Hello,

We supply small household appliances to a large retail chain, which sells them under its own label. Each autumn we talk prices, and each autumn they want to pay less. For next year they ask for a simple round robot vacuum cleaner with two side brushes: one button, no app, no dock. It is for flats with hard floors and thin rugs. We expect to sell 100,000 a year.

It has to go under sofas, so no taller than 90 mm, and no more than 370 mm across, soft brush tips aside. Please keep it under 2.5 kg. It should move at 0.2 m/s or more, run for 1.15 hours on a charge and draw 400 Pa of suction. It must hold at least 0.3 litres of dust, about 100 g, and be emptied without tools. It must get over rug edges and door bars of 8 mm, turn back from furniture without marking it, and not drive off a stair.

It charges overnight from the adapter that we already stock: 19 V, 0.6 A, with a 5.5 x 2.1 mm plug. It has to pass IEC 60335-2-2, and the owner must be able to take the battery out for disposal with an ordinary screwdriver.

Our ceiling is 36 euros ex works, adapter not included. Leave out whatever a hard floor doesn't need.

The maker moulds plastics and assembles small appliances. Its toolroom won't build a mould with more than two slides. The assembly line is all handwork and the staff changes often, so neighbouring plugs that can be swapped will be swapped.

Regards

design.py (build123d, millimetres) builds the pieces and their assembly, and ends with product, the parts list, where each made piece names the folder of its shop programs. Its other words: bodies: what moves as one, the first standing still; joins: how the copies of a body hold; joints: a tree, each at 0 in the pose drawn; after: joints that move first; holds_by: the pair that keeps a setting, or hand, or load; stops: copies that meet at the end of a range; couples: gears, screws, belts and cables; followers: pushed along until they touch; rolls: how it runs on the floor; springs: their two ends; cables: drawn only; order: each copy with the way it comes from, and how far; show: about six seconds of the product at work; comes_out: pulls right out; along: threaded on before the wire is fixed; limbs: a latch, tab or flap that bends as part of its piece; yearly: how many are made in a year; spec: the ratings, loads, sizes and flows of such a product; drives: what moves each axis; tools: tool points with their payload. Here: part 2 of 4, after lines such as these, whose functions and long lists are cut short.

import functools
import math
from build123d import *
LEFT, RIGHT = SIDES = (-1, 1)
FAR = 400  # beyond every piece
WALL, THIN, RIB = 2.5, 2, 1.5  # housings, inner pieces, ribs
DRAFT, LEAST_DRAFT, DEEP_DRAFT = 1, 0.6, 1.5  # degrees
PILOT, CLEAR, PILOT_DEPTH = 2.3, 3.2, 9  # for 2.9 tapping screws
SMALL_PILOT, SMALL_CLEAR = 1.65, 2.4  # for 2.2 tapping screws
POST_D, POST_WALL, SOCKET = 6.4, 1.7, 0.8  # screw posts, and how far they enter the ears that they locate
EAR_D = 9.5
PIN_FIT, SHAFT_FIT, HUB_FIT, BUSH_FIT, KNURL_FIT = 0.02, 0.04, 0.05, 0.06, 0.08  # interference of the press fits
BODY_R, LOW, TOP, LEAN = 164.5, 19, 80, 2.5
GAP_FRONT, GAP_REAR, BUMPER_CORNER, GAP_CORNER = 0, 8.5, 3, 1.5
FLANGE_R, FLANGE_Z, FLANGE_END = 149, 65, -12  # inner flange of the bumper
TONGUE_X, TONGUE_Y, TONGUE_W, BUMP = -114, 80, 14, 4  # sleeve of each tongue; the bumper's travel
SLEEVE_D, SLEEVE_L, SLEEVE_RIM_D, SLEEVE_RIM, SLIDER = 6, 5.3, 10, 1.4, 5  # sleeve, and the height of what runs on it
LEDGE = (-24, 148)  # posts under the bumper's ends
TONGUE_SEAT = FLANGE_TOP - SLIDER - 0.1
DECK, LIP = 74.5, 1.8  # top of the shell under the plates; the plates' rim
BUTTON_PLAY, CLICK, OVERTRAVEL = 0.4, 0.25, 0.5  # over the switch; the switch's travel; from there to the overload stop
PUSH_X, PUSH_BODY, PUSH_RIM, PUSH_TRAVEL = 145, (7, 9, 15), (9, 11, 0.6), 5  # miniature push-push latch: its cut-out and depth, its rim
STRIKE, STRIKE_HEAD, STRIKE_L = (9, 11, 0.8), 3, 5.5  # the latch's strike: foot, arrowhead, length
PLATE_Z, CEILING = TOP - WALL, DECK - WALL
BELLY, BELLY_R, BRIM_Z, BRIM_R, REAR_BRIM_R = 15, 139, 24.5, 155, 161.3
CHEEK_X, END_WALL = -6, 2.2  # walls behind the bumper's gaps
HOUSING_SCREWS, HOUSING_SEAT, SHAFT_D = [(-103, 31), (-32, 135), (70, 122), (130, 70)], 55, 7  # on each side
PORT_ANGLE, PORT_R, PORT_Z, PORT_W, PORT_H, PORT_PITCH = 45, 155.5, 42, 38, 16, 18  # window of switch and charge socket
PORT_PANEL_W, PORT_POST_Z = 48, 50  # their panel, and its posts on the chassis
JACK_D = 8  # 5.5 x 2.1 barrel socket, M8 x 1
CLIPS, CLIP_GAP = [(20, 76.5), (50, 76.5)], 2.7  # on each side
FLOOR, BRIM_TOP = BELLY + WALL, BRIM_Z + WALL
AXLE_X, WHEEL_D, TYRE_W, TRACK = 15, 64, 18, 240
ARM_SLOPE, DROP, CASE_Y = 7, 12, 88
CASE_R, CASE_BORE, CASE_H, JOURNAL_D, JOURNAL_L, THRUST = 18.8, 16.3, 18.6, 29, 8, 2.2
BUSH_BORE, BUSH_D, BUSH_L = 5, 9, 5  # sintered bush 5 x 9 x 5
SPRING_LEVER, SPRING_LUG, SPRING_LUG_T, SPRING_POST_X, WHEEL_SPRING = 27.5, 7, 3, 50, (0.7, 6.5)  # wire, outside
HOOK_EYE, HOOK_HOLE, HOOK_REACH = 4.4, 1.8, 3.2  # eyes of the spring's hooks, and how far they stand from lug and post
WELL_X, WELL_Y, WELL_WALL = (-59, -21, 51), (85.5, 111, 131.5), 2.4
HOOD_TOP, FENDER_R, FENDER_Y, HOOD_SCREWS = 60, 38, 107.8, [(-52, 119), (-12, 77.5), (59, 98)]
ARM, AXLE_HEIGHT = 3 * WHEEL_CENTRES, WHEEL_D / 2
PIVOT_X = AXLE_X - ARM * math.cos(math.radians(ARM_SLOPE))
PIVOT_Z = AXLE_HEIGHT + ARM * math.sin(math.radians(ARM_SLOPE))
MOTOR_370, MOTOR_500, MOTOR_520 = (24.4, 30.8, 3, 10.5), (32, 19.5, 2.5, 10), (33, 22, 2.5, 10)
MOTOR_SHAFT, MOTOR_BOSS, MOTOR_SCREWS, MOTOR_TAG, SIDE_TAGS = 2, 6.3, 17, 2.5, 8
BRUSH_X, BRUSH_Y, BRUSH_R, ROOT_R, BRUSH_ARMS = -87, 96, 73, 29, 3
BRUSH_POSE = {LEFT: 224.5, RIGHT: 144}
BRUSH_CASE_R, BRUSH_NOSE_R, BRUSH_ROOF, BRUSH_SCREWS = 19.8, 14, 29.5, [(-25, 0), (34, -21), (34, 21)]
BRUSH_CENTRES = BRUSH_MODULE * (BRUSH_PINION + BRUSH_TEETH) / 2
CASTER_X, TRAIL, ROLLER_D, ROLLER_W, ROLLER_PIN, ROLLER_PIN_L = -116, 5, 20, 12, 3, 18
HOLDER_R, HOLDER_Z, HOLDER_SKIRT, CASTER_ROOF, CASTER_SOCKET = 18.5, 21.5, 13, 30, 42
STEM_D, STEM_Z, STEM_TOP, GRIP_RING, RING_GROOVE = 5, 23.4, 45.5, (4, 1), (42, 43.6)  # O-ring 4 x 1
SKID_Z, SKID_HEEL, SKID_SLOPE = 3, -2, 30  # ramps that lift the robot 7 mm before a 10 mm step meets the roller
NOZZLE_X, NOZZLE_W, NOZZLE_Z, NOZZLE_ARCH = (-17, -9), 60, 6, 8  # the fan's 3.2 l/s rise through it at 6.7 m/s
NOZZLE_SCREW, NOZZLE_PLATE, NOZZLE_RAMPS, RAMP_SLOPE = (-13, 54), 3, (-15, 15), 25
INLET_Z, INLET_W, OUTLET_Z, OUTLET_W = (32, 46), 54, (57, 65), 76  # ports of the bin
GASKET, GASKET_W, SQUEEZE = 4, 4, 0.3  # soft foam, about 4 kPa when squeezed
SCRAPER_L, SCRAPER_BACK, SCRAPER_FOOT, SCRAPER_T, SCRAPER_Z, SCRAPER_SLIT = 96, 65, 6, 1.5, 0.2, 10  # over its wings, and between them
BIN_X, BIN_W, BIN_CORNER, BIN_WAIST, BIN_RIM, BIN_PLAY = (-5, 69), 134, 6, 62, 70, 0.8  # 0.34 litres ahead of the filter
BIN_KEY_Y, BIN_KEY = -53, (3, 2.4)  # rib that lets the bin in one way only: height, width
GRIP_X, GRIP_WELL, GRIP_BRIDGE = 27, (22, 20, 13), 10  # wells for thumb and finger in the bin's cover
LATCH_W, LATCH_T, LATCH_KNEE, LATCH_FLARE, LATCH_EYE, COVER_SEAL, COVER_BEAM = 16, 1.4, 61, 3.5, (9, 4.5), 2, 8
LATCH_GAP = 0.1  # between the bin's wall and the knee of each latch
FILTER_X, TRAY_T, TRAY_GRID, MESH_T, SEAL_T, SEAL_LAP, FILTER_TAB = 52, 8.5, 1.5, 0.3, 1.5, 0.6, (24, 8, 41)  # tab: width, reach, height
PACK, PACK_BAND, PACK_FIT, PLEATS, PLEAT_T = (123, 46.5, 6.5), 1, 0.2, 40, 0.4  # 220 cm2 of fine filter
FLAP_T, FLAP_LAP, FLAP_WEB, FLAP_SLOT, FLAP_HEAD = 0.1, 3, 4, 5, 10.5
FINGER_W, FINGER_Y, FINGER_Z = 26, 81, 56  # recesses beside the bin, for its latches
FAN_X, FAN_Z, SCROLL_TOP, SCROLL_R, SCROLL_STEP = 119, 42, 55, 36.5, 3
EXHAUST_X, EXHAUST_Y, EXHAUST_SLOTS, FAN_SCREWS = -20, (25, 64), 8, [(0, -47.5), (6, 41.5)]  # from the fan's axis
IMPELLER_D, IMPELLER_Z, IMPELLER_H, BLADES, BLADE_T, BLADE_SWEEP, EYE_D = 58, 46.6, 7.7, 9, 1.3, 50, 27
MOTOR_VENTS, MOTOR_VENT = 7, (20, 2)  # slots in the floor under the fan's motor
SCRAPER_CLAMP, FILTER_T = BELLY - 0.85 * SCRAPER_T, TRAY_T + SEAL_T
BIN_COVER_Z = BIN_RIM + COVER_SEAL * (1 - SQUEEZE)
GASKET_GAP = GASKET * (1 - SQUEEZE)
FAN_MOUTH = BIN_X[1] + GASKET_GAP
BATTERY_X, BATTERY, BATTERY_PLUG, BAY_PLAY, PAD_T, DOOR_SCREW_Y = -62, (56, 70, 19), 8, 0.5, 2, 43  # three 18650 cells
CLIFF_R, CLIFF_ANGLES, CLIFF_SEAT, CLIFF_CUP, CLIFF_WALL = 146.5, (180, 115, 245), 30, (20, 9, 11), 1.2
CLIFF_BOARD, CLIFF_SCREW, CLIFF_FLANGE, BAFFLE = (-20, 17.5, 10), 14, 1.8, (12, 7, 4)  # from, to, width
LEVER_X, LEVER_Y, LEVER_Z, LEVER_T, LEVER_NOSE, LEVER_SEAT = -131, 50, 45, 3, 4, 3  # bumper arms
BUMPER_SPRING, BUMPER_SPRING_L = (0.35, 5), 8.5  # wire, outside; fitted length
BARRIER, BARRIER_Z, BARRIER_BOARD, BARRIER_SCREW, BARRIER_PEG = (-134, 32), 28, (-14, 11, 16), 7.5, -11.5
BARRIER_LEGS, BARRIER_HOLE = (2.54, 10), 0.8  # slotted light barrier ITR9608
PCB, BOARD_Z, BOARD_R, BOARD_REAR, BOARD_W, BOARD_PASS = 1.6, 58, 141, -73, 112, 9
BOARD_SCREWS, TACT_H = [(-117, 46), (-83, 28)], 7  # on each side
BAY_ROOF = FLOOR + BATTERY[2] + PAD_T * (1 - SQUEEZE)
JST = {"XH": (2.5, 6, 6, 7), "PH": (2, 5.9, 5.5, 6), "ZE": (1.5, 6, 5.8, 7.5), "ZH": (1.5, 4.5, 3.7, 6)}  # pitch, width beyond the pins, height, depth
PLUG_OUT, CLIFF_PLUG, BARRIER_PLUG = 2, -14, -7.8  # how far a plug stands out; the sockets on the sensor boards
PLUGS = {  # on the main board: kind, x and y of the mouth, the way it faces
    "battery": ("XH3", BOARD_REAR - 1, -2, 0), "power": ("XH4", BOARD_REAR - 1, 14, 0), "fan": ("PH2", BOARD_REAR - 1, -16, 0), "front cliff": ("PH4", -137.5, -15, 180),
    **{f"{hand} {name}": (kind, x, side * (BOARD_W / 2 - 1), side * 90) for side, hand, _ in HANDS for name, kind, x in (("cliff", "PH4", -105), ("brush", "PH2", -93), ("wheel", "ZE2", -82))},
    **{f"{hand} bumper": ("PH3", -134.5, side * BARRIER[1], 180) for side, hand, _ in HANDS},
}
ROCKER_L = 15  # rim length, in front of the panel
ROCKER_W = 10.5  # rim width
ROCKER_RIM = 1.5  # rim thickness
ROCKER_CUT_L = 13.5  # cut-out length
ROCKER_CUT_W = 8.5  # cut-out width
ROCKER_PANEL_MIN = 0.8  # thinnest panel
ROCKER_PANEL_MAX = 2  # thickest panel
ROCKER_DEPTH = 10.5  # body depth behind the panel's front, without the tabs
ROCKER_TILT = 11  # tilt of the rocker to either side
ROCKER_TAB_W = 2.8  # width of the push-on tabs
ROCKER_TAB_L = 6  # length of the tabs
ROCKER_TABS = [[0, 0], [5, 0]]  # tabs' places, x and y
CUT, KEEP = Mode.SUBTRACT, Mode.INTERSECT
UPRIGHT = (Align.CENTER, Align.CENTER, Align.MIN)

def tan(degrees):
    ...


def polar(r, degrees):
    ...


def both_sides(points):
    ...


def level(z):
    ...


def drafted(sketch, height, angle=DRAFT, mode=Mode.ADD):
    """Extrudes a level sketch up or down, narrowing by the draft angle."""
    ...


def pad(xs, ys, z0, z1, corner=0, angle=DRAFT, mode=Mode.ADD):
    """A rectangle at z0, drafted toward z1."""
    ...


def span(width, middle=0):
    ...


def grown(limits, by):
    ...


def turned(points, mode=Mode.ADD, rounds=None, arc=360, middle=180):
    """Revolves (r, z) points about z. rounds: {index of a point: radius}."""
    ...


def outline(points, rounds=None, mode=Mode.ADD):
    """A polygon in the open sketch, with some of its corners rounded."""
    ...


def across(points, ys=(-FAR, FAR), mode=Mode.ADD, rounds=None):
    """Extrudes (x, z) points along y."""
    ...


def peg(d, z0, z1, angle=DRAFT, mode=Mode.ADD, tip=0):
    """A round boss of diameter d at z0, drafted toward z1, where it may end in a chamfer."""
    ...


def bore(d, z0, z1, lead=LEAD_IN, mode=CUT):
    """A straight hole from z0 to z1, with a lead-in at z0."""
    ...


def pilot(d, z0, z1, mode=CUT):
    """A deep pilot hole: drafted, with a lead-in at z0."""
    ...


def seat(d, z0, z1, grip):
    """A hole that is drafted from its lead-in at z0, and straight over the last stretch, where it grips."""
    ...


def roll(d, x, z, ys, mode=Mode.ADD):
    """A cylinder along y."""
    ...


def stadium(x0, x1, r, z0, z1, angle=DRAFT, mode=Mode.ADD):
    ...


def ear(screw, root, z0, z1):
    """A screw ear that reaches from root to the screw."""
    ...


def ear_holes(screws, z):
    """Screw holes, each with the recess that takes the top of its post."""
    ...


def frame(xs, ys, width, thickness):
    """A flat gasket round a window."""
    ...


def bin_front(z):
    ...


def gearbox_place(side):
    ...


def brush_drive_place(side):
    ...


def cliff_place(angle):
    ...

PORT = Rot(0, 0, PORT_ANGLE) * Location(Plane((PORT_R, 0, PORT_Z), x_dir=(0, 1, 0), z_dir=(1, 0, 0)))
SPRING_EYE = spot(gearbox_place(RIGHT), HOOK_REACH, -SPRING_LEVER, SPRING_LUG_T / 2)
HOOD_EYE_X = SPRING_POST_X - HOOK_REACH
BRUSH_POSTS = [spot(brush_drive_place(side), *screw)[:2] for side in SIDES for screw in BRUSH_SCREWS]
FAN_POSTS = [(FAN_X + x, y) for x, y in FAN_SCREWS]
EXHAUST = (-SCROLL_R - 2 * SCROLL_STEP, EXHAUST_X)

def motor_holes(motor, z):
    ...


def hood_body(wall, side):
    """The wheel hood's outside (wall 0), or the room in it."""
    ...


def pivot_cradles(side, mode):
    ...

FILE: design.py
def hood_room(side):
    with BuildPart() as room:
        add(hood_body(THIN, side))
        x = AXLE_X + CASE_R * math.sin(math.radians(ARM_SLOPE))  # upper stop, on which the robot rides
        pad(span(THIN + 0.3, x + 1), (side * (WELL_Y[0] - 1), side * (FENDER_Y - 1)), HOOD_TOP, AXLE_HEIGHT + CASE_R * math.cos(math.radians(ARM_SLOPE)), mode=CUT)
        pivot_cradles(side, Mode.ADD)
        pad((HOOD_EYE_X - HOOK_EYE / 2 - 0.5, SPRING_POST_X + 0.3), span(HOOK_EYE + 1, side * SPRING_EYE[1]), HOOD_TOP - THIN, SPRING_EYE[2] - THIN / 2)  # window under the spring's eye
    return room.part


def wheel_hood(side):
    turn = math.radians(ARM_SLOPE + DROP)  # the lug meets the end of its slot: the lower stop
    slot_end = PIVOT_X + (HOOD_TOP - PIVOT_Z) * math.tan(turn) + SPRING_LUG / 2 / math.cos(turn)
    screws = [(x, side * y) for x, y in HOOD_SCREWS]
    with BuildPart() as hood:
        add(hood_body(0, side))
        for (x, y), (dx, dy) in zip(screws, ((0, -6), (0, 6), (-6, 0))):
            ear((x, y), (x + dx, y + side * dy), PIVOT_Z, PIVOT_Z + SOCKET + THIN)
        y, z = side * SPRING_EYE[1], SPRING_EYE[2]  # the spring's post stands on the end wall
        pad(span(WALL, SPRING_POST_X + WALL / 2), span(2 * HOOK_EYE - 1, y), HOOD_TOP, z + THIN / 2)
        with BuildSketch(level(z - THIN / 2)):
            with Locations((HOOD_EYE_X, y)):
                Circle(HOOK_EYE / 2)
                Rectangle(HOOK_REACH + 1, HOOK_EYE, align=(Align.MIN, Align.CENTER))
                Circle(HOOK_HOLE / 2, mode=CUT)
        extrude(amount=THIN)
        add(hood_room(side), mode=CUT)
        pad((PIVOT_X - 2, slot_end), span(SPRING_LUG_T + 1.4, side * SPRING_EYE[1]), HOOD_TOP, HOOD_TOP - THIN, 0, 0, CUT)
        ear_holes(screws, PIVOT_Z + SOCKET)
    return hood.part


def make_left_wheel_hood():
    return wheel_hood(LEFT)


def make_right_wheel_hood():
    return wheel_hood(RIGHT)


def coil(wire, outside, length):
    with BuildPart() as spring:
        Cylinder(outside / 2, length, align=UPRIGHT)
        Hole(outside / 2 - wire)
    return spring.part


WHEEL_SPRING_X = SPRING_EYE[0] + HOOK_HOLE / 2
WHEEL_SPRING_L = round(HOOD_EYE_X - HOOK_HOLE / 2 - WHEEL_SPRING_X, 1)


def make_wheel_spring():
    """Extension spring, drawn from where one hook bears in its eye to where the other does."""
    return coil(*WHEEL_SPRING, WHEEL_SPRING_L)


# ---------------------------------------------------------------- caster

def make_caster_holder():
    top, axle = HOLDER_Z + WALL, ROLLER_D / 2
    with BuildPart() as holder:
        turned([(0, top), (HOLDER_R - 0.1, top), (HOLDER_R, HOLDER_Z), (HOLDER_R - 0.15, HOLDER_SKIRT), (HOLDER_R - 1.7, HOLDER_SKIRT), (HOLDER_R - THIN, HOLDER_Z), (0, HOLDER_Z)], rounds={1: 1.5})
        for side in SIDES:  # cheeks, whose leading edges are ramps
            with BuildPart():
                pad(span(FAR), (side * (ROLLER_W / 2 + 0.2), side * (ROLLER_PIN_L / 2 + 0.1)), HOLDER_Z, 0, 0, LEAST_DRAFT)
                across([(-HOLDER_R, HOLDER_Z), (-HOLDER_R, SKID_Z + (HOLDER_R + SKID_HEEL) * tan(SKID_SLOPE)), (SKID_HEEL, SKID_Z), (TRAIL + 4, SKID_Z), (TRAIL + 9, HOLDER_Z)],
                       mode=KEEP, rounds={2: 3, 3: 3})
                peg(2 * HOLDER_R - THIN, 0, HOLDER_Z, 0, KEEP)
        roll(ROLLER_PIN - SHAFT_FIT, TRAIL, axle, span(ROLLER_PIN_L + 1), CUT)
        peg(STEM_D + 4.4, top, CASTER_ROOF, tip=1)  # a narrow, greased land carries the load
        bore(STEM_D - KNURL_FIT, CASTER_ROOF, STEM_Z)
    return holder.part


def make_caster_roller():
    r, half = ROLLER_D / 2, ROLLER_W / 2
    with BuildPart() as roller:
        with BuildSketch(Plane.XZ):
            with BuildLine():
                ThreePointArc((r - 0.9, -half + 0.4), (r, 0), (r - 0.9, half - 0.4))
                side = [(r - 2.4, half - 0.4), (r - 2.6, 1), (3.5, 1), (3.4, half), (ROLLER_PIN / 2 + 0.4, half), (ROLLER_PIN / 2 + 0.1, half - 0.3)]
                Polyline((r - 0.9, half - 0.4), *side, *[(x, -z) for x, z in side[::-1]], (r - 0.9, -half + 0.4))
            make_face()
        revolve(axis=Axis.Z)
    return roller.part


def make_caster_stem():
    """Knurled where it is pressed into the holder. An O-ring in its groove keeps it in the chassis, and lets a hand pull it out."""
    r, root, (low, high) = STEM_D / 2, GRIP_RING[0] / 2, RING_GROOVE
    with BuildPart() as stem:
        turned([(0, STEM_Z), (r - 0.5, STEM_Z), (r, STEM_Z + 0.5), (r, low), (root, low), (root, high), (r, high), (r, STEM_TOP - 0.7), (r - 0.7, STEM_TOP), (0, STEM_TOP)])
    return stem.part


# ---------------------------------------------------------------- bumper arms and sensors

def make_sleeve():
    with BuildPart() as sleeve:
        peg(SLEEVE_RIM_D, SLEEVE_L, SLEEVE_L + SLEEVE_RIM, 0)
        peg(SLEEVE_D, SLEEVE_L, 0, LEAST_DRAFT, tip=0.3)
        bore(CLEAR - 0.1, 0, SLEEVE_L + SLEEVE_RIM, 0)
    return sleeve.part


def make_bumper_arm():
    """The same either way up, so that one arm serves both sides. Its nose lies toward +y, its flag toward -y."""
    nose, flag = TONGUE_Y - LEVER_Y, BARRIER[1] - LEVER_Y
    with BuildPart() as arm:
        with BuildSketch():
            with Locations((0, (nose + flag) / 2)):
                Rectangle(4.5, nose - flag + RIB)
            with Locations((0, nose)):
                Circle(LEVER_NOSE)
                with Locations((LEVER_SEAT, 0)):
                    Rectangle(4, 10, align=(Align.MIN, Align.CENTER), mode=CUT)
        extrude(amount=LEVER_T / 2)
        peg(SLEEVE_D + 4.6, 0, SLIDER / 2, 0)
        pad((LEVER_SEAT - 1.6, LEVER_SEAT), span(BUMPER_SPRING[1] + 1.5, nose), 0, 3, 0, 0)
        pad((-1.8, 2.2), span(RIB, flag), 0, 9, 0, LEAST_DRAFT)
        bore(SLEEVE_D + 0.25, SLIDER / 2, 0, 0.3)
        mirror(about=Plane.XY)
        with Locations(Location((LEVER_SEAT, nose, 0), (0, 90, 0))):  # centres the spring
            peg(3.6, 0, 2.4, 6)
    return arm.part


def make_bumper_spring():
    return coil(*BUMPER_SPRING, BUMPER_SPRING_L)


def barrier_legs():
    return [(a * BARRIER_LEGS[0] / 2, b * BARRIER_LEGS[1] / 2) for a in SIDES for b in SIDES]


def make_bumper_board():
    with BuildPart() as board:
        pad(BARRIER_BOARD[:2], span(BARRIER_BOARD[2]), 0, PCB, 0, 0)
        for at, d in [((BARRIER_SCREW, 0), SMALL_CLEAR), ((BARRIER_PEG, 0), 2), *[(leg, BARRIER_HOLE) for leg in barrier_legs()]]:
            with Locations(at):
                bore(d, 0, PCB, 0)
    return board.part


def make_cliff_housing():
    """A cup that passes infrared, round the lamp and the receiver. Origin under its flange."""
    (long, wide, deep), (x0, x1, board) = CLIFF_CUP, CLIFF_BOARD
    with BuildPart() as housing:
        pad((x0, x1), span(board + 2.6), 0, CLIFF_FLANGE, 1, 0)
        for side in SIDES:  # ledges that square the board
            pad((x0 + 2, x1 - 2), (side * (board / 2 + 0.1), side * (board / 2 + 1.3)), CLIFF_FLANGE, CLIFF_FLANGE + 1.2, 0, 0)
        pad(span(long), span(wide), 0, -deep, 1.5)
        pad(span(long - 2 * CLIFF_WALL), span(wide - 2 * CLIFF_WALL), CLIFF_FLANGE, CLIFF_WALL - deep, 0.6, DRAFT, CUT)
        with Locations((CLIFF_SCREW, 0)):
            bore(SMALL_CLEAR, 0, CLIFF_FLANGE, 0)
    return housing.part


def make_cliff_baffle():
    """Black foam between lamp and receiver, so that only the floor's light gets across."""
    with BuildPart() as baffle:
        pad((0, BAFFLE[0]), span(BAFFLE[1]), 0, BAFFLE[2], 0.5, 0)
    return baffle.part


def make_cliff_board():
    with BuildPart() as board:
        pad(CLIFF_BOARD[:2], span(CLIFF_BOARD[2]), 0, PCB, 0, 0)
        with Locations((CLIFF_SCREW, 0)):
            bore(SMALL_CLEAR, 0, PCB, 0)
    return board.part


def make_main_board():
    """Origin under the robot's centre, from which its front edge is struck."""
    with BuildPart() as board:
        with BuildSketch():
            Circle(BOARD_R)
            with Locations((BOARD_REAR, 0)):
                Rectangle(FAR, BOARD_W, align=(Align.MAX, Align.CENTER), mode=KEEP)
            with Locations(*both_sides(BOARD_SCREWS)):
                Circle(CLEAR / 2, mode=CUT)
            with Locations(*both_sides(HOUSING_SCREWS[:1])):
                Circle(BOARD_PASS / 2, mode=CUT)
        extrude(amount=PCB)
    return board.part


# ---------------------------------------------------------------- nozzle

DUCT_FACE = bin_front(FLOOR) - GASKET_GAP


def duct_room():
    with BuildPart() as room:
        pad(NOZZLE_X, span(NOZZLE_W), FLOOR, INLET_Z[1], 1.5, DEEP_DRAFT)
        across([(NOZZLE_X[0], FLOOR), (0, FLOOR), (0, INLET_Z[1]), (NOZZLE_X[0], INLET_Z[1])], mode=KEEP, rounds={3: 6})
    return room.part


def make_nozzle_duct():
    front, roof, top = NOZZLE_X[0] - THIN, INLET_Z[1] + THIN, INLET_Z[1] + GASKET_W + 0.5
    with BuildPart() as duct:
        pad((front, DUCT_FACE), span(NOZZLE_W + 2 * WALL), FLOOR, top, 0.9, DEEP_DRAFT)
        across([(front, FLOOR), (0, FLOOR), (0, top), (NOZZLE_X[1], top), (NOZZLE_X[1] - 0.3, roof), (front, roof)], mode=KEEP, rounds={5: 6 + THIN})
        for side in SIDES:
            pad(span(THIN, NOZZLE_SCREW[0]), (side * NOZZLE_W / 2, side * NOZZLE_SCREW[1]), FLOOR, FLOOR + 8)
        with Locations(*both_sides([NOZZLE_SCREW])):
            peg(POST_D, FLOOR, FLOOR + PILOT_DEPTH + 1.5)
            pilot(PILOT, FLOOR, FLOOR + PILOT_DEPTH)
        add(duct_room(), mode=CUT)
        pad((NOZZLE_X[1] - 2, 0), span(INLET_W), *INLET_Z, 0, 0, CUT)
    return duct.part


def chevron(front, back, more, z0, z1, angle=0, mode=Mode.ADD):
    """A band between two distances behind the scraper's face: straight behind the mouth, then swept forward at 45 degrees."""
    def edge(behind):
        x, y, slant = NOZZLE_X[1] + behind, SCRAPER_BACK / 2 + behind * tan(22.5), behind * tan(22.5)
        wing = (SCRAPER_L - SCRAPER_BACK) / 2 + (slant + more) / math.sqrt(2)
        return [(x - wing, -y - wing), (x, -y), (x, y), (x - wing, y + wing)]
    with BuildSketch(level(z0)) as band:
        outline([*edge(front), *edge(back)[::-1]])
    drafted(band.sketch, z1 - z0, angle, mode)


def scraper_seat(mode=Mode.ADD):
    chevron(-0.2, SCRAPER_FOOT + 0.4, 0.3, BELLY, SCRAPER_CLAMP, 0, mode)


def make_nozzle_frame():
    """The mouth under the floor. The scraper hangs through its plate, which clamps the scraper's foot."""
    plate, lip, toe = BELLY - NOZZLE_PLATE, NOZZLE_X[0] - RIB, BATTERY_X + BATTERY[0] / 2 + THIN
    with BuildPart() as nozzle:
        pad((toe, NOZZLE_X[1] + 2 * SCRAPER_FOOT), span(2 * NOZZLE_SCREW[1] + EAR_D), BELLY, plate, 5)
        pad((NOZZLE_X[0] - THIN, NOZZLE_X[1]), span(NOZZLE_W + 2 * THIN), plate, NOZZLE_Z, 0.5)
        pad((NOZZLE_X[0] - THIN, NOZZLE_X[0] + 1), NOZZLE_RAMPS, NOZZLE_Z, NOZZLE_ARCH, 0, 0, CUT)  # lets crumbs in
        pad((NOZZLE_X[0] - 1, NOZZLE_X[1] - 2), span(NOZZLE_W + 2), BELLY, FLOOR - 0.3, 0.5, 0)  # spigot in the floor
        throat = (NOZZLE_X[0], NOZZLE_X[1] + SCRAPER_T), span(NOZZLE_W)
        pad(*throat, BELLY, FLOOR, 1.5, 0, CUT)
        pad(*throat, BELLY, NOZZLE_Z, 1.5, -DRAFT, CUT)
        scraper_seat(CUT)
        chevron(-0.2, SCRAPER_T + 0.5, 0.3, SCRAPER_CLAMP, NOZZLE_Z, -LEAST_DRAFT, CUT)
        for y in NOZZLE_RAMPS:
            with BuildPart():
                pad((toe + 0.5, NOZZLE_X[0] - 1), span(THIN, y), plate, NOZZLE_Z)
                across([(toe, BELLY), (toe, NOZZLE_Z + (lip - toe) * tan(RAMP_SLOPE)), (lip, NOZZLE_Z), (NOZZLE_X[0], NOZZLE_Z), (NOZZLE_X[0], BELLY)], mode=KEEP)
        with Locations(*both_sides([NOZZLE_SCREW])):
            peg(POST_D, plate, BELLY - THIN, mode=CUT)
            bore(CLEAR, plate, BELLY, 0)
    return nozzle.part


def make_scraper():
    """Its blade is the mouth's rear wall, down to the floor, and its wings lead dirt there. It is slit at the corners, to fold back on a step."""
    with BuildPart() as scraper:
        chevron(0, SCRAPER_T + 0.3, 0, BELLY, SCRAPER_Z, DEEP_DRAFT)
        chevron(0, SCRAPER_FOOT, 0, BELLY, BELLY - SCRAPER_T)
        for side in SIDES:
            with Locations(Location((NOZZLE_X[1], side * SCRAPER_BACK / 2), side * 22.5)):
                pad(span(8), span(1), SCRAPER_SLIT, 0, 0, -DRAFT, CUT)
    return scraper.part


def make_inlet_gasket():
    with BuildPart() as gasket:
        frame(span(INLET_Z[1] - INLET_Z[0]), span(INLET_W), GASKET_W, GASKET)
    return gasket.part


def make_outlet_gasket():
    with BuildPart() as gasket:
        frame(span(OUTLET_Z[1] - OUTLET_Z[0]), span(OUTLET_W), GASKET_W, GASKET)
    return gasket.part


# ---------------------------------------------------------------- dust bin

BIN_FLOOR, BIN_INSIDE = FLOOR + THIN, THIN - (BIN_RIM - BIN_WAIST) * tan(DEEP_DRAFT)


def bin_room():
    with BuildPart() as room:
        pad(grown(BIN_X, -BIN_INSIDE), grown(span(BIN_W), -BIN_INSIDE), BIN_RIM, BIN_FLOOR, BIN_CORNER - THIN, DEEP_DRAFT)
        for side in SIDES:  # the filter stands between these ribs
            pad(span(THIN, FILTER_X - 1.1), (side * (BIN_W / 2 - 6.5), side * BIN_W), BIN_FLOOR, BIN_WAIST - 6, 0, LEAST_DRAFT, CUT)
            pad((FILTER_X + FILTER_T, BIN_X[1] + 1), span(THIN, side * (OUTLET_W / 2 + 8)), BIN_FLOOR, BIN_RIM - 0.5, 0, LEAST_DRAFT, CUT)
        for x in (FILTER_X - 0.1 - RIB / 2, FILTER_X + FILTER_T + RIB / 2):
            pad(span(RIB, x), span(BIN_W), BIN_FLOOR, BIN_FLOOR + 3, 0, 0, CUT)
    return room.part


def outlet_slots():
    width = (OUTLET_W - 5 * THIN) / 6
    return [span(width, (k - 2.5) * (width + THIN)) for k in range(6)]


def make_bin():
    with BuildPart() as tub:
        pad(BIN_X, span(BIN_W), BIN_WAIST, FLOOR, BIN_CORNER, DEEP_DRAFT)
        fillet(tub.edges().group_by(Axis.Z)[0], THIN)
        pad(BIN_X, span(BIN_W), BIN_WAIST, BIN_RIM, BIN_CORNER, LEAST_DRAFT)
        pad((BIN_X[1] - THIN - 1, BIN_X[1] + BIN_KEY[0]), span(BIN_KEY[1], BIN_KEY_Y), BIN_WAIST, FLOOR + THIN, 0, LEAST_DRAFT)
        for side in SIDES:  # catches of the cover
            with BuildSketch(Plane.YZ.offset(sum(BIN_X) / 2)):
                outline([(side * (BIN_W / 2 + y), BIN_WAIST + z) for y, z in ((-1, 0), (0.8, 0), (0.8, 0.6), (-0.1, 3), (-1, 3))])
            extrude(amount=LATCH_EYE[0] / 2 - 0.5, both=True)
        add(bin_room(), mode=CUT)
        pad((BIN_X[0] - 1, BIN_X[0] + 4), span(INLET_W), *INLET_Z, 0, 0, CUT)
        for ys in outlet_slots():
            pad((BIN_X[1] - 3, BIN_X[1] + 1), ys, *OUTLET_Z, 0, 0, CUT)
    return tub.part


COVER_LIP = (BIN_X[0] + 3.3, FILTER_X - 0.3), span(BIN_W - 6.6)


def latch_section(side):
    """(y, z) of a latch of the bin's cover, down its outside and up its inside. Its end flares out, for a fingertip."""
    inner, outer = BIN_W / 2 + LATCH_GAP, BIN_W / 2 + LATCH_GAP + LATCH_T
    points = [(outer, BIN_COVER_Z), (outer - 0.1, LATCH_KNEE + 0.5), (inner + LATCH_FLARE + 0.8, LATCH_KNEE - LATCH_FLARE + 0.8),
              (inner + LATCH_FLARE, LATCH_KNEE - LATCH_FLARE), (inner, LATCH_KNEE), (inner - 0.1, BIN_COVER_Z)]
    return [(side * y, z) for y, z in points]


def grip_wells(wall, z0, mode):
    long, wide, deep = GRIP_WELL
    for side in SIDES:
        pad(grown(span(long, GRIP_X), wall), grown(span(wide, side * (GRIP_BRIDGE + wide) / 2), wall), z0, BIN_COVER_Z + THIN - deep - wall, 5 + wall, DEEP_DRAFT, mode)


def make_bin_cover():
    """The bin is lifted by the bridge between its two wells."""
    middle, edge = sum(BIN_X) / 2, BIN_W / 2
    with BuildPart() as cover:
        pad(BIN_X, span(BIN_W), BIN_COVER_Z, BIN_COVER_Z + THIN, BIN_CORNER, 0)
        pad(span(LATCH_W, middle), grown(span(BIN_W), LATCH_GAP + LATCH_T), BIN_COVER_Z, BIN_COVER_Z + THIN, 0, 0)
        fillet(cover.edges().group_by(Axis.Z)[-1], 0.6)
        pad(*COVER_LIP, BIN_COVER_Z, BIN_COVER_Z - COVER_BEAM, 3, LEAST_DRAFT)  # a deep lip keeps it flat against the gasket
        pad(*(grown(limits, -RIB) for limits in COVER_LIP), BIN_COVER_Z, BIN_COVER_Z - COVER_BEAM, 1.5, -LEAST_DRAFT, CUT)
        grip_wells(RIB, BIN_COVER_Z, Mode.ADD)
        grip_wells(0, BIN_COVER_Z + THIN, CUT)
        for side in SIDES:
            with BuildPart():
                with BuildSketch(Plane.YZ.offset(middle)):
                    outline(latch_section(side))
                extrude(amount=LATCH_W, both=True)
                pad(span(LATCH_W, middle), span(FAR), BIN_COVER_Z, FINGER_Z, 0, LEAST_DRAFT, KEEP)
            pad(span(LATCH_EYE[0], middle), (side * edge, side * (edge + 3)), BIN_WAIST, BIN_WAIST + LATCH_EYE[1], 0, 0, CUT)
    return cover.part


def make_cover_gasket():
    """Runs round the bin's rim and across the top of the filter."""
    with BuildPart() as gasket:
        pad(BIN_X, span(BIN_W), 0, COVER_SEAL, BIN_CORNER, 0)
        pad(*(grown(limits, 0.1) for limits in COVER_LIP), 0, COVER_SEAL, 3, 0, CUT)
    return gasket.part


def filter_shape(more, bottom, thickness, angle):
    """The bin's inner section, wider by more; x runs across the bin, y upward and z with the air."""
    high, top = BIN_RIM - BIN_FLOOR, BIN_W / 2 - BIN_INSIDE + more
    foot = top - (high - bottom) * tan(DEEP_DRAFT)
    with BuildSketch() as shape:
        outline([(-foot, bottom), (foot, bottom), (top, high), (-top, high)], dict.fromkeys(range(4), 1))
    drafted(shape.sketch, thickness, angle)


POCKET = span(PACK[0]), span(PACK[1], (BIN_RIM - BIN_FLOOR) / 2)


def make_filter_frame():
    """A washable tray: the mesh lies on its grid, the pleated filter is pushed in behind, and a tab on the dust side draws it out."""
    wide, reach, height = FILTER_TAB
    with BuildPart() as holder:
        filter_shape(-0.3, 0, TRAY_T, LEAST_DRAFT)
        pad(*POCKET, TRAY_GRID, TRAY_T, 1, -LEAST_DRAFT, CUT)
        for k in (-1, 0, 1):
            pad(span(BIN_W * 0.3 - 3, k * BIN_W * 0.3), (5, BIN_RIM - BIN_FLOOR - 5 if k else height - 2), 0, TRAY_GRID, 2, 0, CUT)
        pad(span(wide), span(RIB + 0.3, height), 0, -reach, 0.5)
    return holder.part


def make_pre_filter():
    """Nylon mesh that keeps hair and fluff off the pleats."""
    with BuildPart() as mesh:
        pad(*(grown(limits, -0.2) for limits in POCKET), 0, MESH_T, 1, 0)
    return mesh.part


def make_filter():
    """Pleated fine filter in a soft edge band, which seals it in the tray."""
    wide, high, deep = PACK
    zigzag = [((k / PLEATS - 1) * (wide - PACK_BAND) / 2, k % 2 * (deep - PLEAT_T)) for k in range(2 * PLEATS + 1)]
    slant = PLEAT_T * math.hypot(1, 2 * deep * PLEATS / wide)
    with BuildPart() as pack:
        with BuildSketch(Plane.XZ.offset(-sum(POCKET[1]) / 2)):
            outline([*[(x, z - slant / 2) for x, z in zigzag], *[(x, z + slant / 2) for x, z in zigzag[::-1]]])
            Rectangle(wide, deep, align=(Align.CENTER, Align.MIN), mode=KEEP)
        extrude(amount=(high - PACK_BAND) / 2, both=True)
        with BuildSketch():
            with Locations((0, sum(POCKET[1]) / 2)):
                RectangleRounded(wide + 2 * PACK_FIT, high + 2 * PACK_FIT, 1)
                Rectangle(wide - 2 * PACK_BAND, high - 2 * PACK_BAND, mode=CUT)
        extrude(amount=deep)
    return pack.part


def make_filter_seal():
    """Stands out beyond the tray's rim, and so seals against the bin's walls and floor."""
    with BuildPart() as seal:
        filter_shape(SEAL_LAP, -SEAL_LAP, SEAL_T, 0)
        pad(*POCKET, 0, SEAL_T, 1, 0, CUT)
    return seal.part


FLAP_H, FLAP_W, FLAP_HINGE = FLAP_HEAD + INLET_Z[1] - INLET_Z[0] + FLAP_LAP, INLET_W + 2 * FLAP_LAP, FLAP_WEB + FLAP_SLOT / 2


def make_inlet_flap():
    """Taped to the bin along its top strip, from which it hangs by three webs: about 50 Pa lift it. x runs down from its top edge."""
    with BuildPart() as flap:
        pad((0, FLAP_H), span(FLAP_W), 0, FLAP_T, 2, 0)
        for side in SIDES:
            pad(span(FLAP_SLOT, FLAP_HINGE), (side * FLAP_WEB / 2, side * (FLAP_W / 2 - FLAP_WEB)), 0, FLAP_T, 1, 0, CUT)
    return flap.part

# ---------------------------------------------------------------- fan, on its own axis

def volute(more, z0, z1, angle=0, mode=Mode.ADD):
    """Two half circles, and the straight outlet that follows the larger."""
    small, large = SCROLL_R - SCROLL_STEP + more, SCROLL_R + SCROLL_STEP + more
    front, side, end = -SCROLL_STEP - large, EXHAUST_X + more, EXHAUST_Y[1] + more
    tongue = (side, math.sqrt(small ** 2 - (side - SCROLL_STEP) ** 2))
    with BuildSketch(level(z0)) as shape:
        with BuildLine():
            ThreePointArc(tongue, (SCROLL_STEP, small), (SCROLL_R + more, 0))
            ThreePointArc((SCROLL_R + more, 0), (-SCROLL_STEP, -large), (front, 0))
            Polyline((front, 0), (front, end), (side, end), tongue)
        make_face()
    drafted(shape.sketch, z1 - z0, angle, mode)


def make_scroll():
    floor = FAN_Z + THIN
    with BuildPart() as scroll:
        volute(THIN, FAN_Z, SCROLL_TOP, LEAST_DRAFT)
        for x, y in FAN_SCREWS:
            ear((x, y), (x, y * 0.8), FAN_Z, floor)
            with Locations((x, y)):
                peg(EAR_D - 0.6, FAN_Z, FAN_Z - SOCKET, 0)
        ear_holes(FAN_SCREWS, FAN_Z)
        volute(0.1, SCROLL_TOP, floor, LEAST_DRAFT, CUT)
        pad(grown(EXHAUST, -0.5), grown(EXHAUST_Y, -0.5), FAN_Z, floor, 1, 0, CUT)
        motor_holes(MOTOR_520, FAN_Z)
    return scroll.part


def fan_duct_room():
    mouth, eye = FAN_MOUTH - FAN_X, EYE_D / 2 + 1.5
    rise = (eye - mouth) * tan(LEAST_DRAFT)
    with BuildPart() as room:
        with BuildSketch(level(SCROLL_TOP)):
            with BuildLine():
                a, b = polar(eye, 63), polar(eye, -63)
                ThreePointArc(a, (eye, 0), b)
                Polyline(b, (mouth, -OUTLET_W / 2), (mouth, OUTLET_W / 2), a)
            make_face()
        extrude(amount=20)
        across([(mouth, OUTLET_Z[0] - rise / 2), (eye + 1, OUTLET_Z[0] + rise / 2), (eye + 1, OUTLET_Z[1] - rise), (mouth, OUTLET_Z[1])], mode=KEEP)
    return room.part


def make_fan_cover():
    mouth, eye = FAN_MOUTH - FAN_X, EYE_D / 2 + 1.5 + THIN
    with BuildPart() as cover:
        volute(THIN - 0.15, SCROLL_TOP, SCROLL_TOP + THIN)
        volute(0, SCROLL_TOP, SCROLL_TOP - 0.6)  # lip that locates it for welding
        volute(-1, SCROLL_TOP, SCROLL_TOP - 0.6, 0, CUT)
        with BuildSketch(level(SCROLL_TOP)) as duct:
            with BuildLine():
                a, b = polar(eye, 63), polar(eye, -63)
                ThreePointArc(a, (eye, 0), b)
                Polyline(b, (mouth + 1, -OUTLET_W / 2 - THIN), (mouth + 1, OUTLET_W / 2 + THIN), a)
            make_face()
        drafted(duct.sketch, OUTLET_Z[1] + THIN - SCROLL_TOP)
        ys = span(OUTLET_W + 2 * GASKET_W + 1)  # flange of the gasket
        pad((mouth - 1, mouth + THIN), ys, SCROLL_TOP, OUTLET_Z[1] + GASKET_W)
        pad((mouth - 1, mouth + THIN), ys, SCROLL_TOP, OUTLET_Z[0] - GASKET_W, 0, 0)
        pad((-FAR, mouth), span(FAR), 0, TOP, 0, 0, CUT)
        add(fan_duct_room(), mode=CUT)
        bore(EYE_D, SCROLL_TOP, OUTLET_Z[0] + 1, 0.8)
    return cover.part


def make_impeller():
    """Turns clockwise, seen from above; its blades curve backward."""
    r, plate = IMPELLER_D / 2, 1.3
    with BuildPart() as impeller:
        peg(IMPELLER_D, 0, plate, 2)
        with BuildSketch(level(plate)) as blade:
            inner, outer = EYE_D / 2 - 1, r - BLADE_T
            SlotArc(Edge.make_three_point_arc(polar(inner, 0), polar((inner + outer) / 2, BLADE_SWEEP * 0.6), polar(outer, BLADE_SWEEP)), BLADE_T)
        with PolarLocations(0, BLADES):
            drafted(blade.sketch, IMPELLER_H - plate)
        peg(MOTOR_SHAFT + 4, plate, IMPELLER_H - 1.5, 3, tip=0.8)
        seat(MOTOR_SHAFT - SHAFT_FIT, IMPELLER_H - 1.5, 0, 4.5)
    return impeller.part


# ---------------------------------------------------------------- chassis

BAY = grown(span(BATTERY[0], BATTERY_X), BAY_PLAY + 0.3), grown(span(BATTERY[1]), BAY_PLAY + 0.3)
DOOR_SCREWS = both_sides([(BATTERY_X, DOOR_SCREW_Y)])
DOOR_SEAT, SPRING_SEAT = FLOOR + WALL, LEVER_X + LEVER_SEAT + BUMPER_SPRING_L


def tall_posts():
    """Places, top diameter, height and pilot of the posts that are cored from below."""
    return [(both_sides(HOOD_SCREWS), POST_D, PIVOT_Z + SOCKET, True), (FAN_POSTS, POST_D, FAN_Z, True), (both_sides(BOARD_SCREWS), POST_D, BOARD_Z, True),
            (both_sides([(LEVER_X, LEVER_Y)]), POST_D + 1.6, LEVER_Z - SLIDER / 2 - 0.1, True), (both_sides([(TONGUE_X, TONGUE_Y)]), POST_D + 1.6, TONGUE_SEAT, True),
            (both_sides([LEDGE]), POST_D, FLANGE_Z - 0.1, False)]


def wheel_well(side, more, z1, angle, mode):
    (x0, x1, x2), (y0, y1, y2) = WELL_X, WELL_Y
    corners = [(x0 - more, y0 - more), (x2 + more, y0 - more), (x2 + more, y2 + more), (x1 - more, y2 + more), (x1 - more, y1 + more), (x0 - more, y1 + more)]
    with BuildSketch(level(PIVOT_Z)) as shape:
        outline([(x, side * y) for x, y in corners], dict.fromkeys((0, 1, 2, 3, 5), 1 + more))
    drafted(shape.sketch, z1 - PIVOT_Z, angle, mode)


@functools.cache
def chassis_room():
    """What lies under the chassis: the dish, the battery bay, the caster's well, the screw shafts and the cores of the posts."""
    with BuildPart() as room:
        turned([(0, 0), (BODY_R + 10, 0), (BODY_R + 10, BRIM_Z), (BRIM_R - 2, BRIM_Z), (BELLY_R, BELLY), (0, BELLY)], rounds={4: 10})
        with Locations(*[brush_drive_place(side) for side in SIDES]):  # the brush gearboxes stand out of the dish
            stadium(0, BRUSH_CENTRES, BRUSH_CASE_R + 0.6 + THIN, BRIM_Z, BELLY, 3, CUT)
        with Locations(*BRUSH_POSTS[::len(BRUSH_SCREWS)]):
            peg(POST_D + 0.6, BRIM_Z, BELLY + 0.5, 3, CUT)
        pad(*BAY, BELLY, BAY_ROOF, 2, LEAST_DRAFT)
        for x, y in DOOR_SCREWS:
            with Locations(Location((x, y), 90 if y < 0 else -90)):
                stadium(0, 10, EAR_D / 2 + 0.3, BELLY, DOOR_SEAT)
        with Locations(*DOOR_SCREWS):
            bore(PILOT, DOOR_SEAT, DOOR_SEAT + PILOT_DEPTH, mode=Mode.ADD)
        with Locations((CASTER_X, 0)):
            turned([(0, BELLY), (HOLDER_R + 1.5, BELLY), (HOLDER_R + 1, CASTER_ROOF), (0, CASTER_ROOF)], rounds={2: 3})
            peg(STEM_D + 0.2, CASTER_SOCKET, CASTER_ROOF, -LEAST_DRAFT)
        with Locations(*both_sides(HOUSING_SCREWS)):
            peg(SHAFT_D, HOUSING_SEAT - WALL, BELLY - 1, -DRAFT)
        for places, d, top, tapped in tall_posts():
            with Locations(*places):
                peg(d - 2 * POST_WALL + 0.2, top - tapped * PILOT_DEPTH - THIN, BELLY - 1, -DRAFT)
    return room.part


def make_chassis():
    with BuildPart() as chassis:
        turned([(BRIM_R - 4, BRIM_Z), (REAR_BRIM_R, BRIM_Z), (REAR_BRIM_R, BRIM_TOP), (BRIM_R - 2.8, BRIM_TOP)])
        pad((GAP_REAR + END_WALL + 0.5, FAR), span(FAR), 0, TOP, 0, 0, KEEP)
        turned([(0, BELLY), (BRIM_R, BELLY), (BRIM_R, BRIM_TOP), (BRIM_R - 2.8, BRIM_TOP), (BELLY_R - 0.8, FLOOR), (0, FLOOR)], rounds={4: 7.5})
        with Locations(*[brush_drive_place(side) for side in SIDES]):
            stadium(0, BRUSH_CENTRES, BRUSH_CASE_R + 0.1, FLOOR, BRIM_TOP, -3, CUT)

        # battery bay, caster's well, wheel wells, exhaust shaft
        pad(*(grown(limits, THIN) for limits in BAY), BELLY, BAY_ROOF + THIN, 2 + THIN, LEAST_DRAFT)
        for x, y in DOOR_SCREWS:
            with Locations(Location((x, y), 90 if y < 0 else -90)):
                stadium(0, 10, EAR_D / 2 + 0.3 + THIN, BELLY, DOOR_SEAT + THIN)
        with Locations(*DOOR_SCREWS):
            peg(POST_D, DOOR_SEAT, DOOR_SEAT + PILOT_DEPTH + 1.5)
        with Locations((CASTER_X, 0)):
            turned([(0, BELLY), (HOLDER_R + 1.5 + THIN, BELLY), (HOLDER_R + 1 + THIN, CASTER_ROOF + WALL), (0, CASTER_ROOF + WALL)], rounds={2: 3 + THIN})
            peg(STEM_D + 4.6, CASTER_ROOF, CASTER_SOCKET)
        for side in SIDES:
            wheel_well(side, WELL_WALL, BELLY, -LEAST_DRAFT, Mode.ADD)
            for (x, y), (dx, dy) in zip(HOOD_SCREWS, ((0, -3.5), (0, 3.5), (-3.5, 0))):
                pad(span(RIB + 0.4 + abs(dx), x + dx), span(RIB + 0.4 + abs(dy), side * (y + dy)), BELLY, PIVOT_Z - 1, 0, LEAST_DRAFT)
        with Locations((FAN_X, 0)):
            pad(grown(EXHAUST, RIB), grown(EXHAUST_Y, RIB), FAN_Z, BELLY, 2.5, -LEAST_DRAFT)
            pad(EXHAUST, EXHAUST_Y, FAN_Z, FLOOR, 1, LEAST_DRAFT, CUT)

        # posts
        with Locations(*both_sides(HOUSING_SCREWS)):
            peg(SHAFT_D + 3.6, HOUSING_SEAT + 1.5, BELLY, -DRAFT)
        for places, d, top, tapped in tall_posts():
            with Locations(*places):
                peg(d, top, BELLY, -DRAFT)
                if tapped:
                    bore(PILOT, top, top - PILOT_DEPTH)
        with Locations(*BRUSH_POSTS):
            peg(POST_D, BRUSH_ROOF, BELLY, -LEAST_DRAFT)
        for side in SIDES:  # seat of the bumper spring, and the posts of the bumper's sensor
            pad((SPRING_SEAT - 2, TONGUE_X - 2), span(8.4, side * TONGUE_Y), BELLY, LEVER_Z + 3, 0, LEAST_DRAFT)
            pad((SPRING_SEAT - 4, SPRING_SEAT), span(BUMPER_SPRING[1] + 0.4, side * TONGUE_Y), LEVER_Z - BUMPER_SPRING[1] / 2 - 0.1, LEVER_Z + 3, 0, -LEAST_DRAFT, CUT)
            with Locations((BARRIER[0] + BARRIER_SCREW, side * BARRIER[1])):
                peg(5, BARRIER_Z, BELLY, -LEAST_DRAFT)
                pilot(SMALL_PILOT, BARRIER_Z, FLOOR + 2)
            with Locations((BARRIER[0] + BARRIER_PEG, side * BARRIER[1])):
                peg(3.6, BARRIER_Z, BELLY, -LEAST_DRAFT)
                peg(1.8, BARRIER_Z, BARRIER_Z + 2.2, 0, tip=0.3)
        with Locations(*[cliff_place(angle) for angle in CLIFF_ANGLES]):  # pockets of the cliff sensors
            pad(span(CLIFF_CUP[0] + 3.6), span(CLIFF_CUP[1] + 3.6), CLIFF_SEAT, BELLY, 3, -LEAST_DRAFT)
            with Locations((CLIFF_SCREW, 0)):
                peg(5.4, CLIFF_SEAT, BELLY, -LEAST_DRAFT)
                pilot(SMALL_PILOT, CLIFF_SEAT, CLIFF_SEAT - 7.5)

        with Locations(Rot(0, 0, PORT_ANGLE)):  # grooved posts of the port panel
            for side in SIDES:
                pad(grown((PORT_R - THIN, PORT_R), 2.2), span(4.6, side * PORT_PANEL_W / 2), BRIM_TOP, PORT_POST_Z, 0.5, LEAST_DRAFT)
            pad(grown((PORT_R - THIN, PORT_R), 0.05), span(PORT_PANEL_W + 0.2), BRIM_TOP, PORT_POST_Z, 0, -LEAST_DRAFT, CUT)

        # ribs, the ledge that locates the nozzle duct, cable clips
        pad(span(RIB, NOZZLE_X[0] - THIN - 0.2 - RIB / 2), span(NOZZLE_W / 2), FLOOR, FLOOR + 2.5, 0, 0)
        for side in SIDES:
            pad((BIN_X[1] + 8, BELLY_R * 0.68), span(RIB, side * WELL_Y[0]), FLOOR, FLOOR + 6)
        with Locations(*both_sides(CLIPS)):
            for side in SIDES:
                pad(span(6), span(RIB, side * (CLIP_GAP + RIB) / 2), FLOOR, FLOOR + 7)
        add(chassis_room(), mode=CUT)

        # openings
        for side in SIDES:
            wheel_well(side, 0, BELLY - 1, LEAST_DRAFT, CUT)
            pivot_cradles(side, CUT)
            with Locations(brush_drive_place(side)):
                bore(BUSH_D + 4.3, FLOOR, BELLY)
                with Locations((BRUSH_CENTRES, 0)):
                    bore(5.3, FLOOR, BELLY)
        with Locations(*BRUSH_POSTS):
            pilot(PILOT, BRUSH_ROOF, FLOOR)
        with Locations(*both_sides(HOUSING_SCREWS)):
            bore(POST_D + 0.3, HOUSING_SEAT + 1.5, HOUSING_SEAT, 0.6)
            bore(CLEAR, HOUSING_SEAT, HOUSING_SEAT - WALL, 0)
        with Locations(*[cliff_place(angle) for angle in CLIFF_ANGLES]):
            pad(span(CLIFF_CUP[0] + 0.3), span(CLIFF_CUP[1] + 0.3), CLIFF_SEAT, BELLY - 1, 1.5, LEAST_DRAFT, CUT)
        pad((NOZZLE_X[0] - 1.2, NOZZLE_X[1]), span(NOZZLE_W + 2.4), BELLY, FLOOR, 0.7, 0, CUT)
        with Locations((FAN_X, 0)), GridLocations(0, 2 * MOTOR_VENT[1], 1, MOTOR_VENTS):
            pad(span(MOTOR_VENT[0]), span(MOTOR_VENT[1]), BELLY, FLOOR, 0.8, 0, CUT)
        with Locations(*both_sides([NOZZLE_SCREW])):
            bore(CLEAR, FLOOR, BELLY, 0)
        pad(span(8, BATTERY_X + BATTERY_PLUG), span(14), BAY_ROOF, BAY_ROOF + THIN, 2, 0, CUT)  # plug and lead follow the battery out through here
        pitch = (EXHAUST_Y[1] - EXHAUST_Y[0] - 1) / EXHAUST_SLOTS
        with Locations(*[(FAN_X, sum(EXHAUST_Y) / 2 + (k - (EXHAUST_SLOTS - 1) / 2) * pitch) for k in range(EXHAUST_SLOTS)]):
            pad(grown(EXHAUST, -1), span(pitch - RIB), BELLY, FLOOR, 1, 0, CUT)
    return chassis.part


def make_battery_door():
    with BuildPart() as door:
        pad(*(grown(limits, -0.3) for limits in BAY), BELLY, FLOOR, 2, 0)
        for x, y in DOOR_SCREWS:
            with Locations(Location((x, y), 90 if y < 0 else -90)):
                stadium(0, 8, EAR_D / 2, BELLY, FLOOR, 0)
        with Locations(*DOOR_SCREWS):
            peg(EAR_D - 0.4, FLOOR, DOOR_SEAT, 2)
            peg(6.3, BELLY, BELLY + 2.8, 2, CUT)
            bore(CLEAR, BELLY, DOOR_SEAT, 0)
    return door.part


def make_battery_pad():
    with BuildPart() as foam:
        pad(span(BATTERY[0] - 12), span(BATTERY[1] - 10), 0, PAD_T, 3, 0)
        pad(span(10, BATTERY_PLUG), span(16), 0, PAD_T, 2, 0, CUT)
    return foam.part


# ---------------------------------------------------------------- bought parts

def pan_screw(d, length, head, height, point):
    with BuildPart() as screw:
        tip = [(0.1 * d, -length), (d / 2, 0.8 * d - length)] if point else [(0.38 * d, -length), (d / 2, 0.12 * d - length)]
        turned([(0, -length), *tip, (d / 2, 0), (head / 2, 0), (head / 2, 0.5 * height), (0.32 * head, height), (0, height)])
        with PolarLocations(0, 2, angular_range=180):  # cross recess
            pad(span(0.55 * head), span(0.22 * d), height, 0.35 * height, 0, 0, CUT)
    return screw.part


def tapping_screw(d, length):
    return pan_screw(d, length, round(1.9 * d, 1), 0.83 * d, True)


def dowel(d, length):
    with BuildPart() as pin:
        Cylinder(d / 2, length, align=UPRIGHT)
        chamfer(pin.edges().filter_by(GeomType.CIRCLE), d / 10)
    return pin.part


def sintered_bush(hole, d, length):
    with BuildPart() as bush:
        Cylinder(d / 2, length, align=UPRIGHT)
        Hole(hole / 2)
        chamfer(bush.edges().filter_by(GeomType.CIRCLE), 0.3)
    return bush.part


def motor_can(motor, side_tags=False):
    """The face lies on z = 0 and the can toward -z; the screws lie along y and the two tags along x, on the end cap or at its rim.
    The tag on +x is the marked one: with plus on it, the shaft turns clockwise as seen from its end."""
    d, length, thread, _ = motor
    with BuildPart() as can:
        turned([(0, 1.5), (MOTOR_BOSS / 2, 1.5), (MOTOR_BOSS / 2, 0), (d / 2, 0), (d / 2, 2 - length), (d / 2 - 0.5, 2 - length), (d / 2 - 0.5, -length),
                (MOTOR_BOSS / 2, -length), (MOTOR_BOSS / 2, -length - 1.2), (0, -length - 1.2)], rounds={3: 0.9})
        bore(MOTOR_SHAFT + 0.04, 1.5, -6, 0)
        with Locations(*both_sides([(0, MOTOR_SCREWS / 2)])):
            bore(thread, 0, -5, 0)
        for side in SIDES:
            if side_tags:
                pad(span(2.4, side * SIDE_TAGS / 2), (-d / 2 - MOTOR_TAG, 2 - d / 2), 0.8 - length, 1.2 - length, 0, 0)
            else:
                pad(span(0.4, side * d / 3), span(2.4), -length, -length - MOTOR_TAG, 0, 0)
    return can.part


def motor_shaft(motor):
    with BuildPart() as shaft:
        peg(MOTOR_SHAFT, -5.9, motor[3], 0, tip=0.2)
    return shaft.part


def make_battery():
    """Three cells side by side and their protection board, in a shrunk sleeve."""
    with BuildPart() as pack:
        with BuildSketch(Plane.XZ):
            with Locations((0, BATTERY[2] / 2)):
                RectangleRounded(BATTERY[0], BATTERY[2], BATTERY[2] / 2 - 1)
        extrude(amount=BATTERY[1] / 2, both=True)
    return pack.part


def make_light_barrier():
    with BuildPart() as barrier:
        pad(span(6), span(13.6), 0, 10.5, 0, 0)
        pad(span(6), span(5), 3, 10.5, 0, 0, CUT)
        with Locations(*barrier_legs()):
            pad(span(0.5), span(0.5), 0, -PCB - 1.2, 0, 0)
    return barrier.part


def make_tact_switch():
    with BuildPart() as body:
        pad(span(6), span(6), 0, 3.5, 0, 0)
        bore(3.7, 3.5, 2.7 - CLICK, 0)
        with Locations(*both_sides([(-3.75, 2.25), (3.75, 2.25)])):
            pad(span(1.5), span(0.7), 0, 0.3, 0, 0)
    return body.part


def make_tact_plunger():
    with BuildPart() as plunger:
        peg(3.5, 2.7, TACT_H, 0, tip=0.15)
    return plunger.part


def make_push_latch():
    """Origin under its rim. Two barbs snap under the deck."""
    (long, wide, deep), r = PUSH_BODY, PUSH_BODY[0] / 2 - 0.1
    with BuildPart() as body:
        pad(span(long - 0.2), span(wide - 0.2), 0, -deep, 0, 0)
        pad(span(PUSH_RIM[0]), span(PUSH_RIM[1]), 0, PUSH_RIM[2], 0.5, 0)
        across([(-r - 0.6, -WALL - 0.1), (r + 0.6, -WALL - 0.1), (r - 0.3, -WALL - 5), (0.3 - r, -WALL - 5)], span(3))
        pad(span(long - 2), span(wide - 2), PUSH_RIM[2], 1 - deep, 0, 0, CUT)
    return body.part


def make_push_plunger():
    """Its two jaws close behind the arrowhead as they enter the body, and spring open as they leave it; they are drawn without their hooks"""
    floor = PLATE_Z - STRIKE[2] - STRIKE_L - DECK
    with BuildPart() as plunger:
        pad(span(PUSH_BODY[0] - 2.2), span(PUSH_BODY[1] - 2.2), PUSH_RIM[2] - 0.2, floor - PUSH_TRAVEL, 0, 0)
        pad(span(PUSH_BODY[0]), span(STRIKE_HEAD + 1), PUSH_RIM[2], floor, 0, 0, CUT)
    return plunger.part


def make_strike():
    neck, head, tip = STRIKE_HEAD / 4, STRIKE_HEAD / 2, -STRIKE[2] - STRIKE_L
    with BuildPart() as strike:
        pad(span(STRIKE[0]), span(STRIKE[1]), 0, -STRIKE[2], 0.5, 0)
        with BuildSketch(Plane.YZ):
            half = [(neck, 0), (neck, tip + 2.5), (head, tip + 2), (neck, tip)]
            outline([*half, *[(-y, z) for y, z in half[::-1]]])
        extrude(amount=head, both=True)
    return strike.part


def make_grip_ring():
    with BuildPart() as ring:
        Torus(sum(GRIP_RING) / 2, GRIP_RING[1] / 2)
    return ring.part


def make_rocker_housing():
    with BuildPart() as housing:
        with Locations((0, 0, ROCKER_RIM / 2)):
            Box(ROCKER_L, ROCKER_W, ROCKER_RIM)
        fillet(housing.edges().filter_by(Axis.Z), 1)
        chamfer(housing.faces().sort_by(Axis.Z)[-1].edges(), 0.5)
        with Locations((0, 0, -ROCKER_DEPTH / 2)):
            Box(ROCKER_CUT_L - 0.3, ROCKER_CUT_W - 0.3, ROCKER_DEPTH)
        with BuildSketch(Plane.XZ):  # snap wedges at both ends; their slopes take every panel thickness
            end = ROCKER_CUT_L / 2 - 0.2
            Polygon((end, -ROCKER_PANEL_MIN), (end + 0.75, -ROCKER_PANEL_MAX - 0.4), (end, -ROCKER_DEPTH * 0.65), align=None)
            mirror(about=Plane.YZ)
        extrude(amount=ROCKER_CUT_W * 0.22, both=True)
        with Locations((0, 0, -2.5 - ROCKER_L / 10)):  # well for the rocker
            Box(ROCKER_CUT_L - 2.3, ROCKER_CUT_W - 1.7, ROCKER_L, align=(Align.CENTER, Align.CENTER, Align.MIN), mode=Mode.SUBTRACT)
        with Locations(Location((0, 0, ROCKER_RIM / 2), (90, 0, 0))):
            Cylinder(0.65, ROCKER_CUT_W - 0.8, mode=Mode.SUBTRACT)  # the rocker's pivots snap in here
        with Locations(*[(x, y, -ROCKER_DEPTH - ROCKER_TAB_L / 2) for x, y in ROCKER_TABS]):
            Box(0.8, ROCKER_TAB_W, ROCKER_TAB_L)
        with Locations(*[Location((x, y, -ROCKER_DEPTH - ROCKER_TAB_L * 0.6), (0, 90, 0)) for x, y in ROCKER_TABS]):
            Cylinder(ROCKER_TAB_W / 7, 2, mode=Mode.SUBTRACT)
    return housing.part


def make_rocker_rocker():
    r, slope = ROCKER_CUT_L / 2 - 1.3, math.tan(math.radians(ROCKER_TILT))
    top = ROCKER_RIM / 2 + 0.3  # height of the V's bottom above the pivot
    with BuildPart() as level:
        with BuildSketch(Plane.XZ):
            Circle(r)
            Polygon((0, top), (r, top + r * slope), (r, -2), (-r, -2), (-r, top + r * slope), align=None, mode=Mode.INTERSECT)
        extrude(amount=ROCKER_CUT_W / 2 - 1, both=True)
        with Locations(Location((0, 0, 0), (90, 0, 0))):
            Cylinder(0.6, ROCKER_CUT_W - 0.9)
        with BuildSketch(Plane(Location((0.55 * r, 0, top + 0.55 * r * slope), (0, -ROCKER_TILT, 0)))):
            Rectangle(r * 0.4, 0.6)  # I: on
        extrude(amount=-0.2, mode=Mode.SUBTRACT)
        with BuildSketch(Plane(Location((-0.55 * r, 0, top + 0.55 * r * slope), (0, ROCKER_TILT, 0)))):
            Circle(r * 0.2)  # O: off
            Circle(r * 0.2 - 0.5, mode=Mode.SUBTRACT)
        extrude(amount=-0.2, mode=Mode.SUBTRACT)
    with BuildPart() as rocker:
        with Locations(Location((0, 0, ROCKER_RIM / 2), (0, -ROCKER_TILT, 0))):
            add(level.part)
    return rocker.part


def connector_sizes(kind):
    pitch, ends, high, deep = JST[kind[:2]]
    return pitch * (int(kind[-1]) - 1) + ends, high, deep


def plug_shape(kind, tight, mode=Mode.ADD):
    """A plug's body, and the rib that keys it."""
    wide, high, deep = connector_sizes(kind)
    pad((1.5 - deep, PLUG_OUT), span(wide - 2 + tight), 0.5, high - 0.7, 0, 0, mode)
    pad((2.5 - deep, PLUG_OUT), span(wide - 4.5), high - 0.7, high, 0, 0, mode)


def board_socket(kind):
    """The mouth lies on x = 0 and faces +x."""
    wide, high, deep = connector_sizes(kind)
    with BuildPart() as socket:
        pad((-deep, 0), span(wide), 0, high, 0, 0)
        plug_shape(kind, 0, CUT)
    return socket.part


def lead_plug(kind):
    wide, high, _ = connector_sizes(kind)
    with BuildPart() as plug:
        plug_shape(kind, 0.04)
        pad((PLUG_OUT - 0.8, PLUG_OUT), span(wide - 0.6), 0.5, high - 0.7, 0, 0)  # grip
    return plug.part


def make_charge_socket():
    with BuildPart() as socket:
        turned([(0, -13), (3.25, -13), (3.25, -8), (JACK_D / 2, -8), (JACK_D / 2, 0), (5, 0), (5, 2), (2.85, 2), (2.85, -7.5), (1.05, -7.5), (1.05, 1), (0, 1)])
    return socket.part


def make_socket_nut():
    with BuildPart() as nut:
        with BuildSketch():
            RegularPolygon(6.5, 6, major_radius=False, rotation=30)
            Circle(JACK_D / 2, mode=CUT)
        extrude(amount=4)
    return nut.part


# ---------------------------------------------------------------- assembly

GEARBOXES = [gearbox_place(side) for side in SIDES]
BRUSH_DRIVES = [brush_drive_place(side) for side in SIDES]
BRUSHES = [Location((BRUSH_X, side * BRUSH_Y), BRUSH_POSE[side]) for side in SIDES]
CLIFFS = [cliff_place(angle) * Pos(0, 0, CLIFF_SEAT) for angle in CLIFF_ANGLES]
BARRIERS = [Pos(BARRIER[0], side * BARRIER[1], BARRIER_Z) for side in SIDES]
FAN, BOARD_TOP = Pos(FAN_X, 0, FAN_Z), BOARD_Z + PCB
ROCKER, SOCKET_PLACE = PORT * Pos(-PORT_PITCH / 2, 0), PORT * Pos(PORT_PITCH / 2, 0)
MOTOR_HOLES = both_sides([(0, MOTOR_SCREWS / 2)])
INLET_MID, FLAP_TOP = sum(INLET_Z) / 2, INLET_Z[1] + FLAP_HEAD
FACING_BIN = Rot(0, 90 - DEEP_DRAFT, 0)
FLAP = Pos(bin_front(FLAP_TOP) + THIN, 0, FLAP_TOP) * FACING_BIN
FILTER_PLACE = Location(Plane((FILTER_X, 0, BIN_FLOOR), x_dir=(0, 1, 0), z_dir=(1, 0, 0)))
MOUTHS = {name: Location((x, y, BOARD_TOP), angle) for name, (_, x, y, angle) in PLUGS.items()}
MOUTH_UP = Pos(JST["ZH"][2] / 2, 0, PCB + JST["ZH"][3]) * Rot(0, -90, 0)
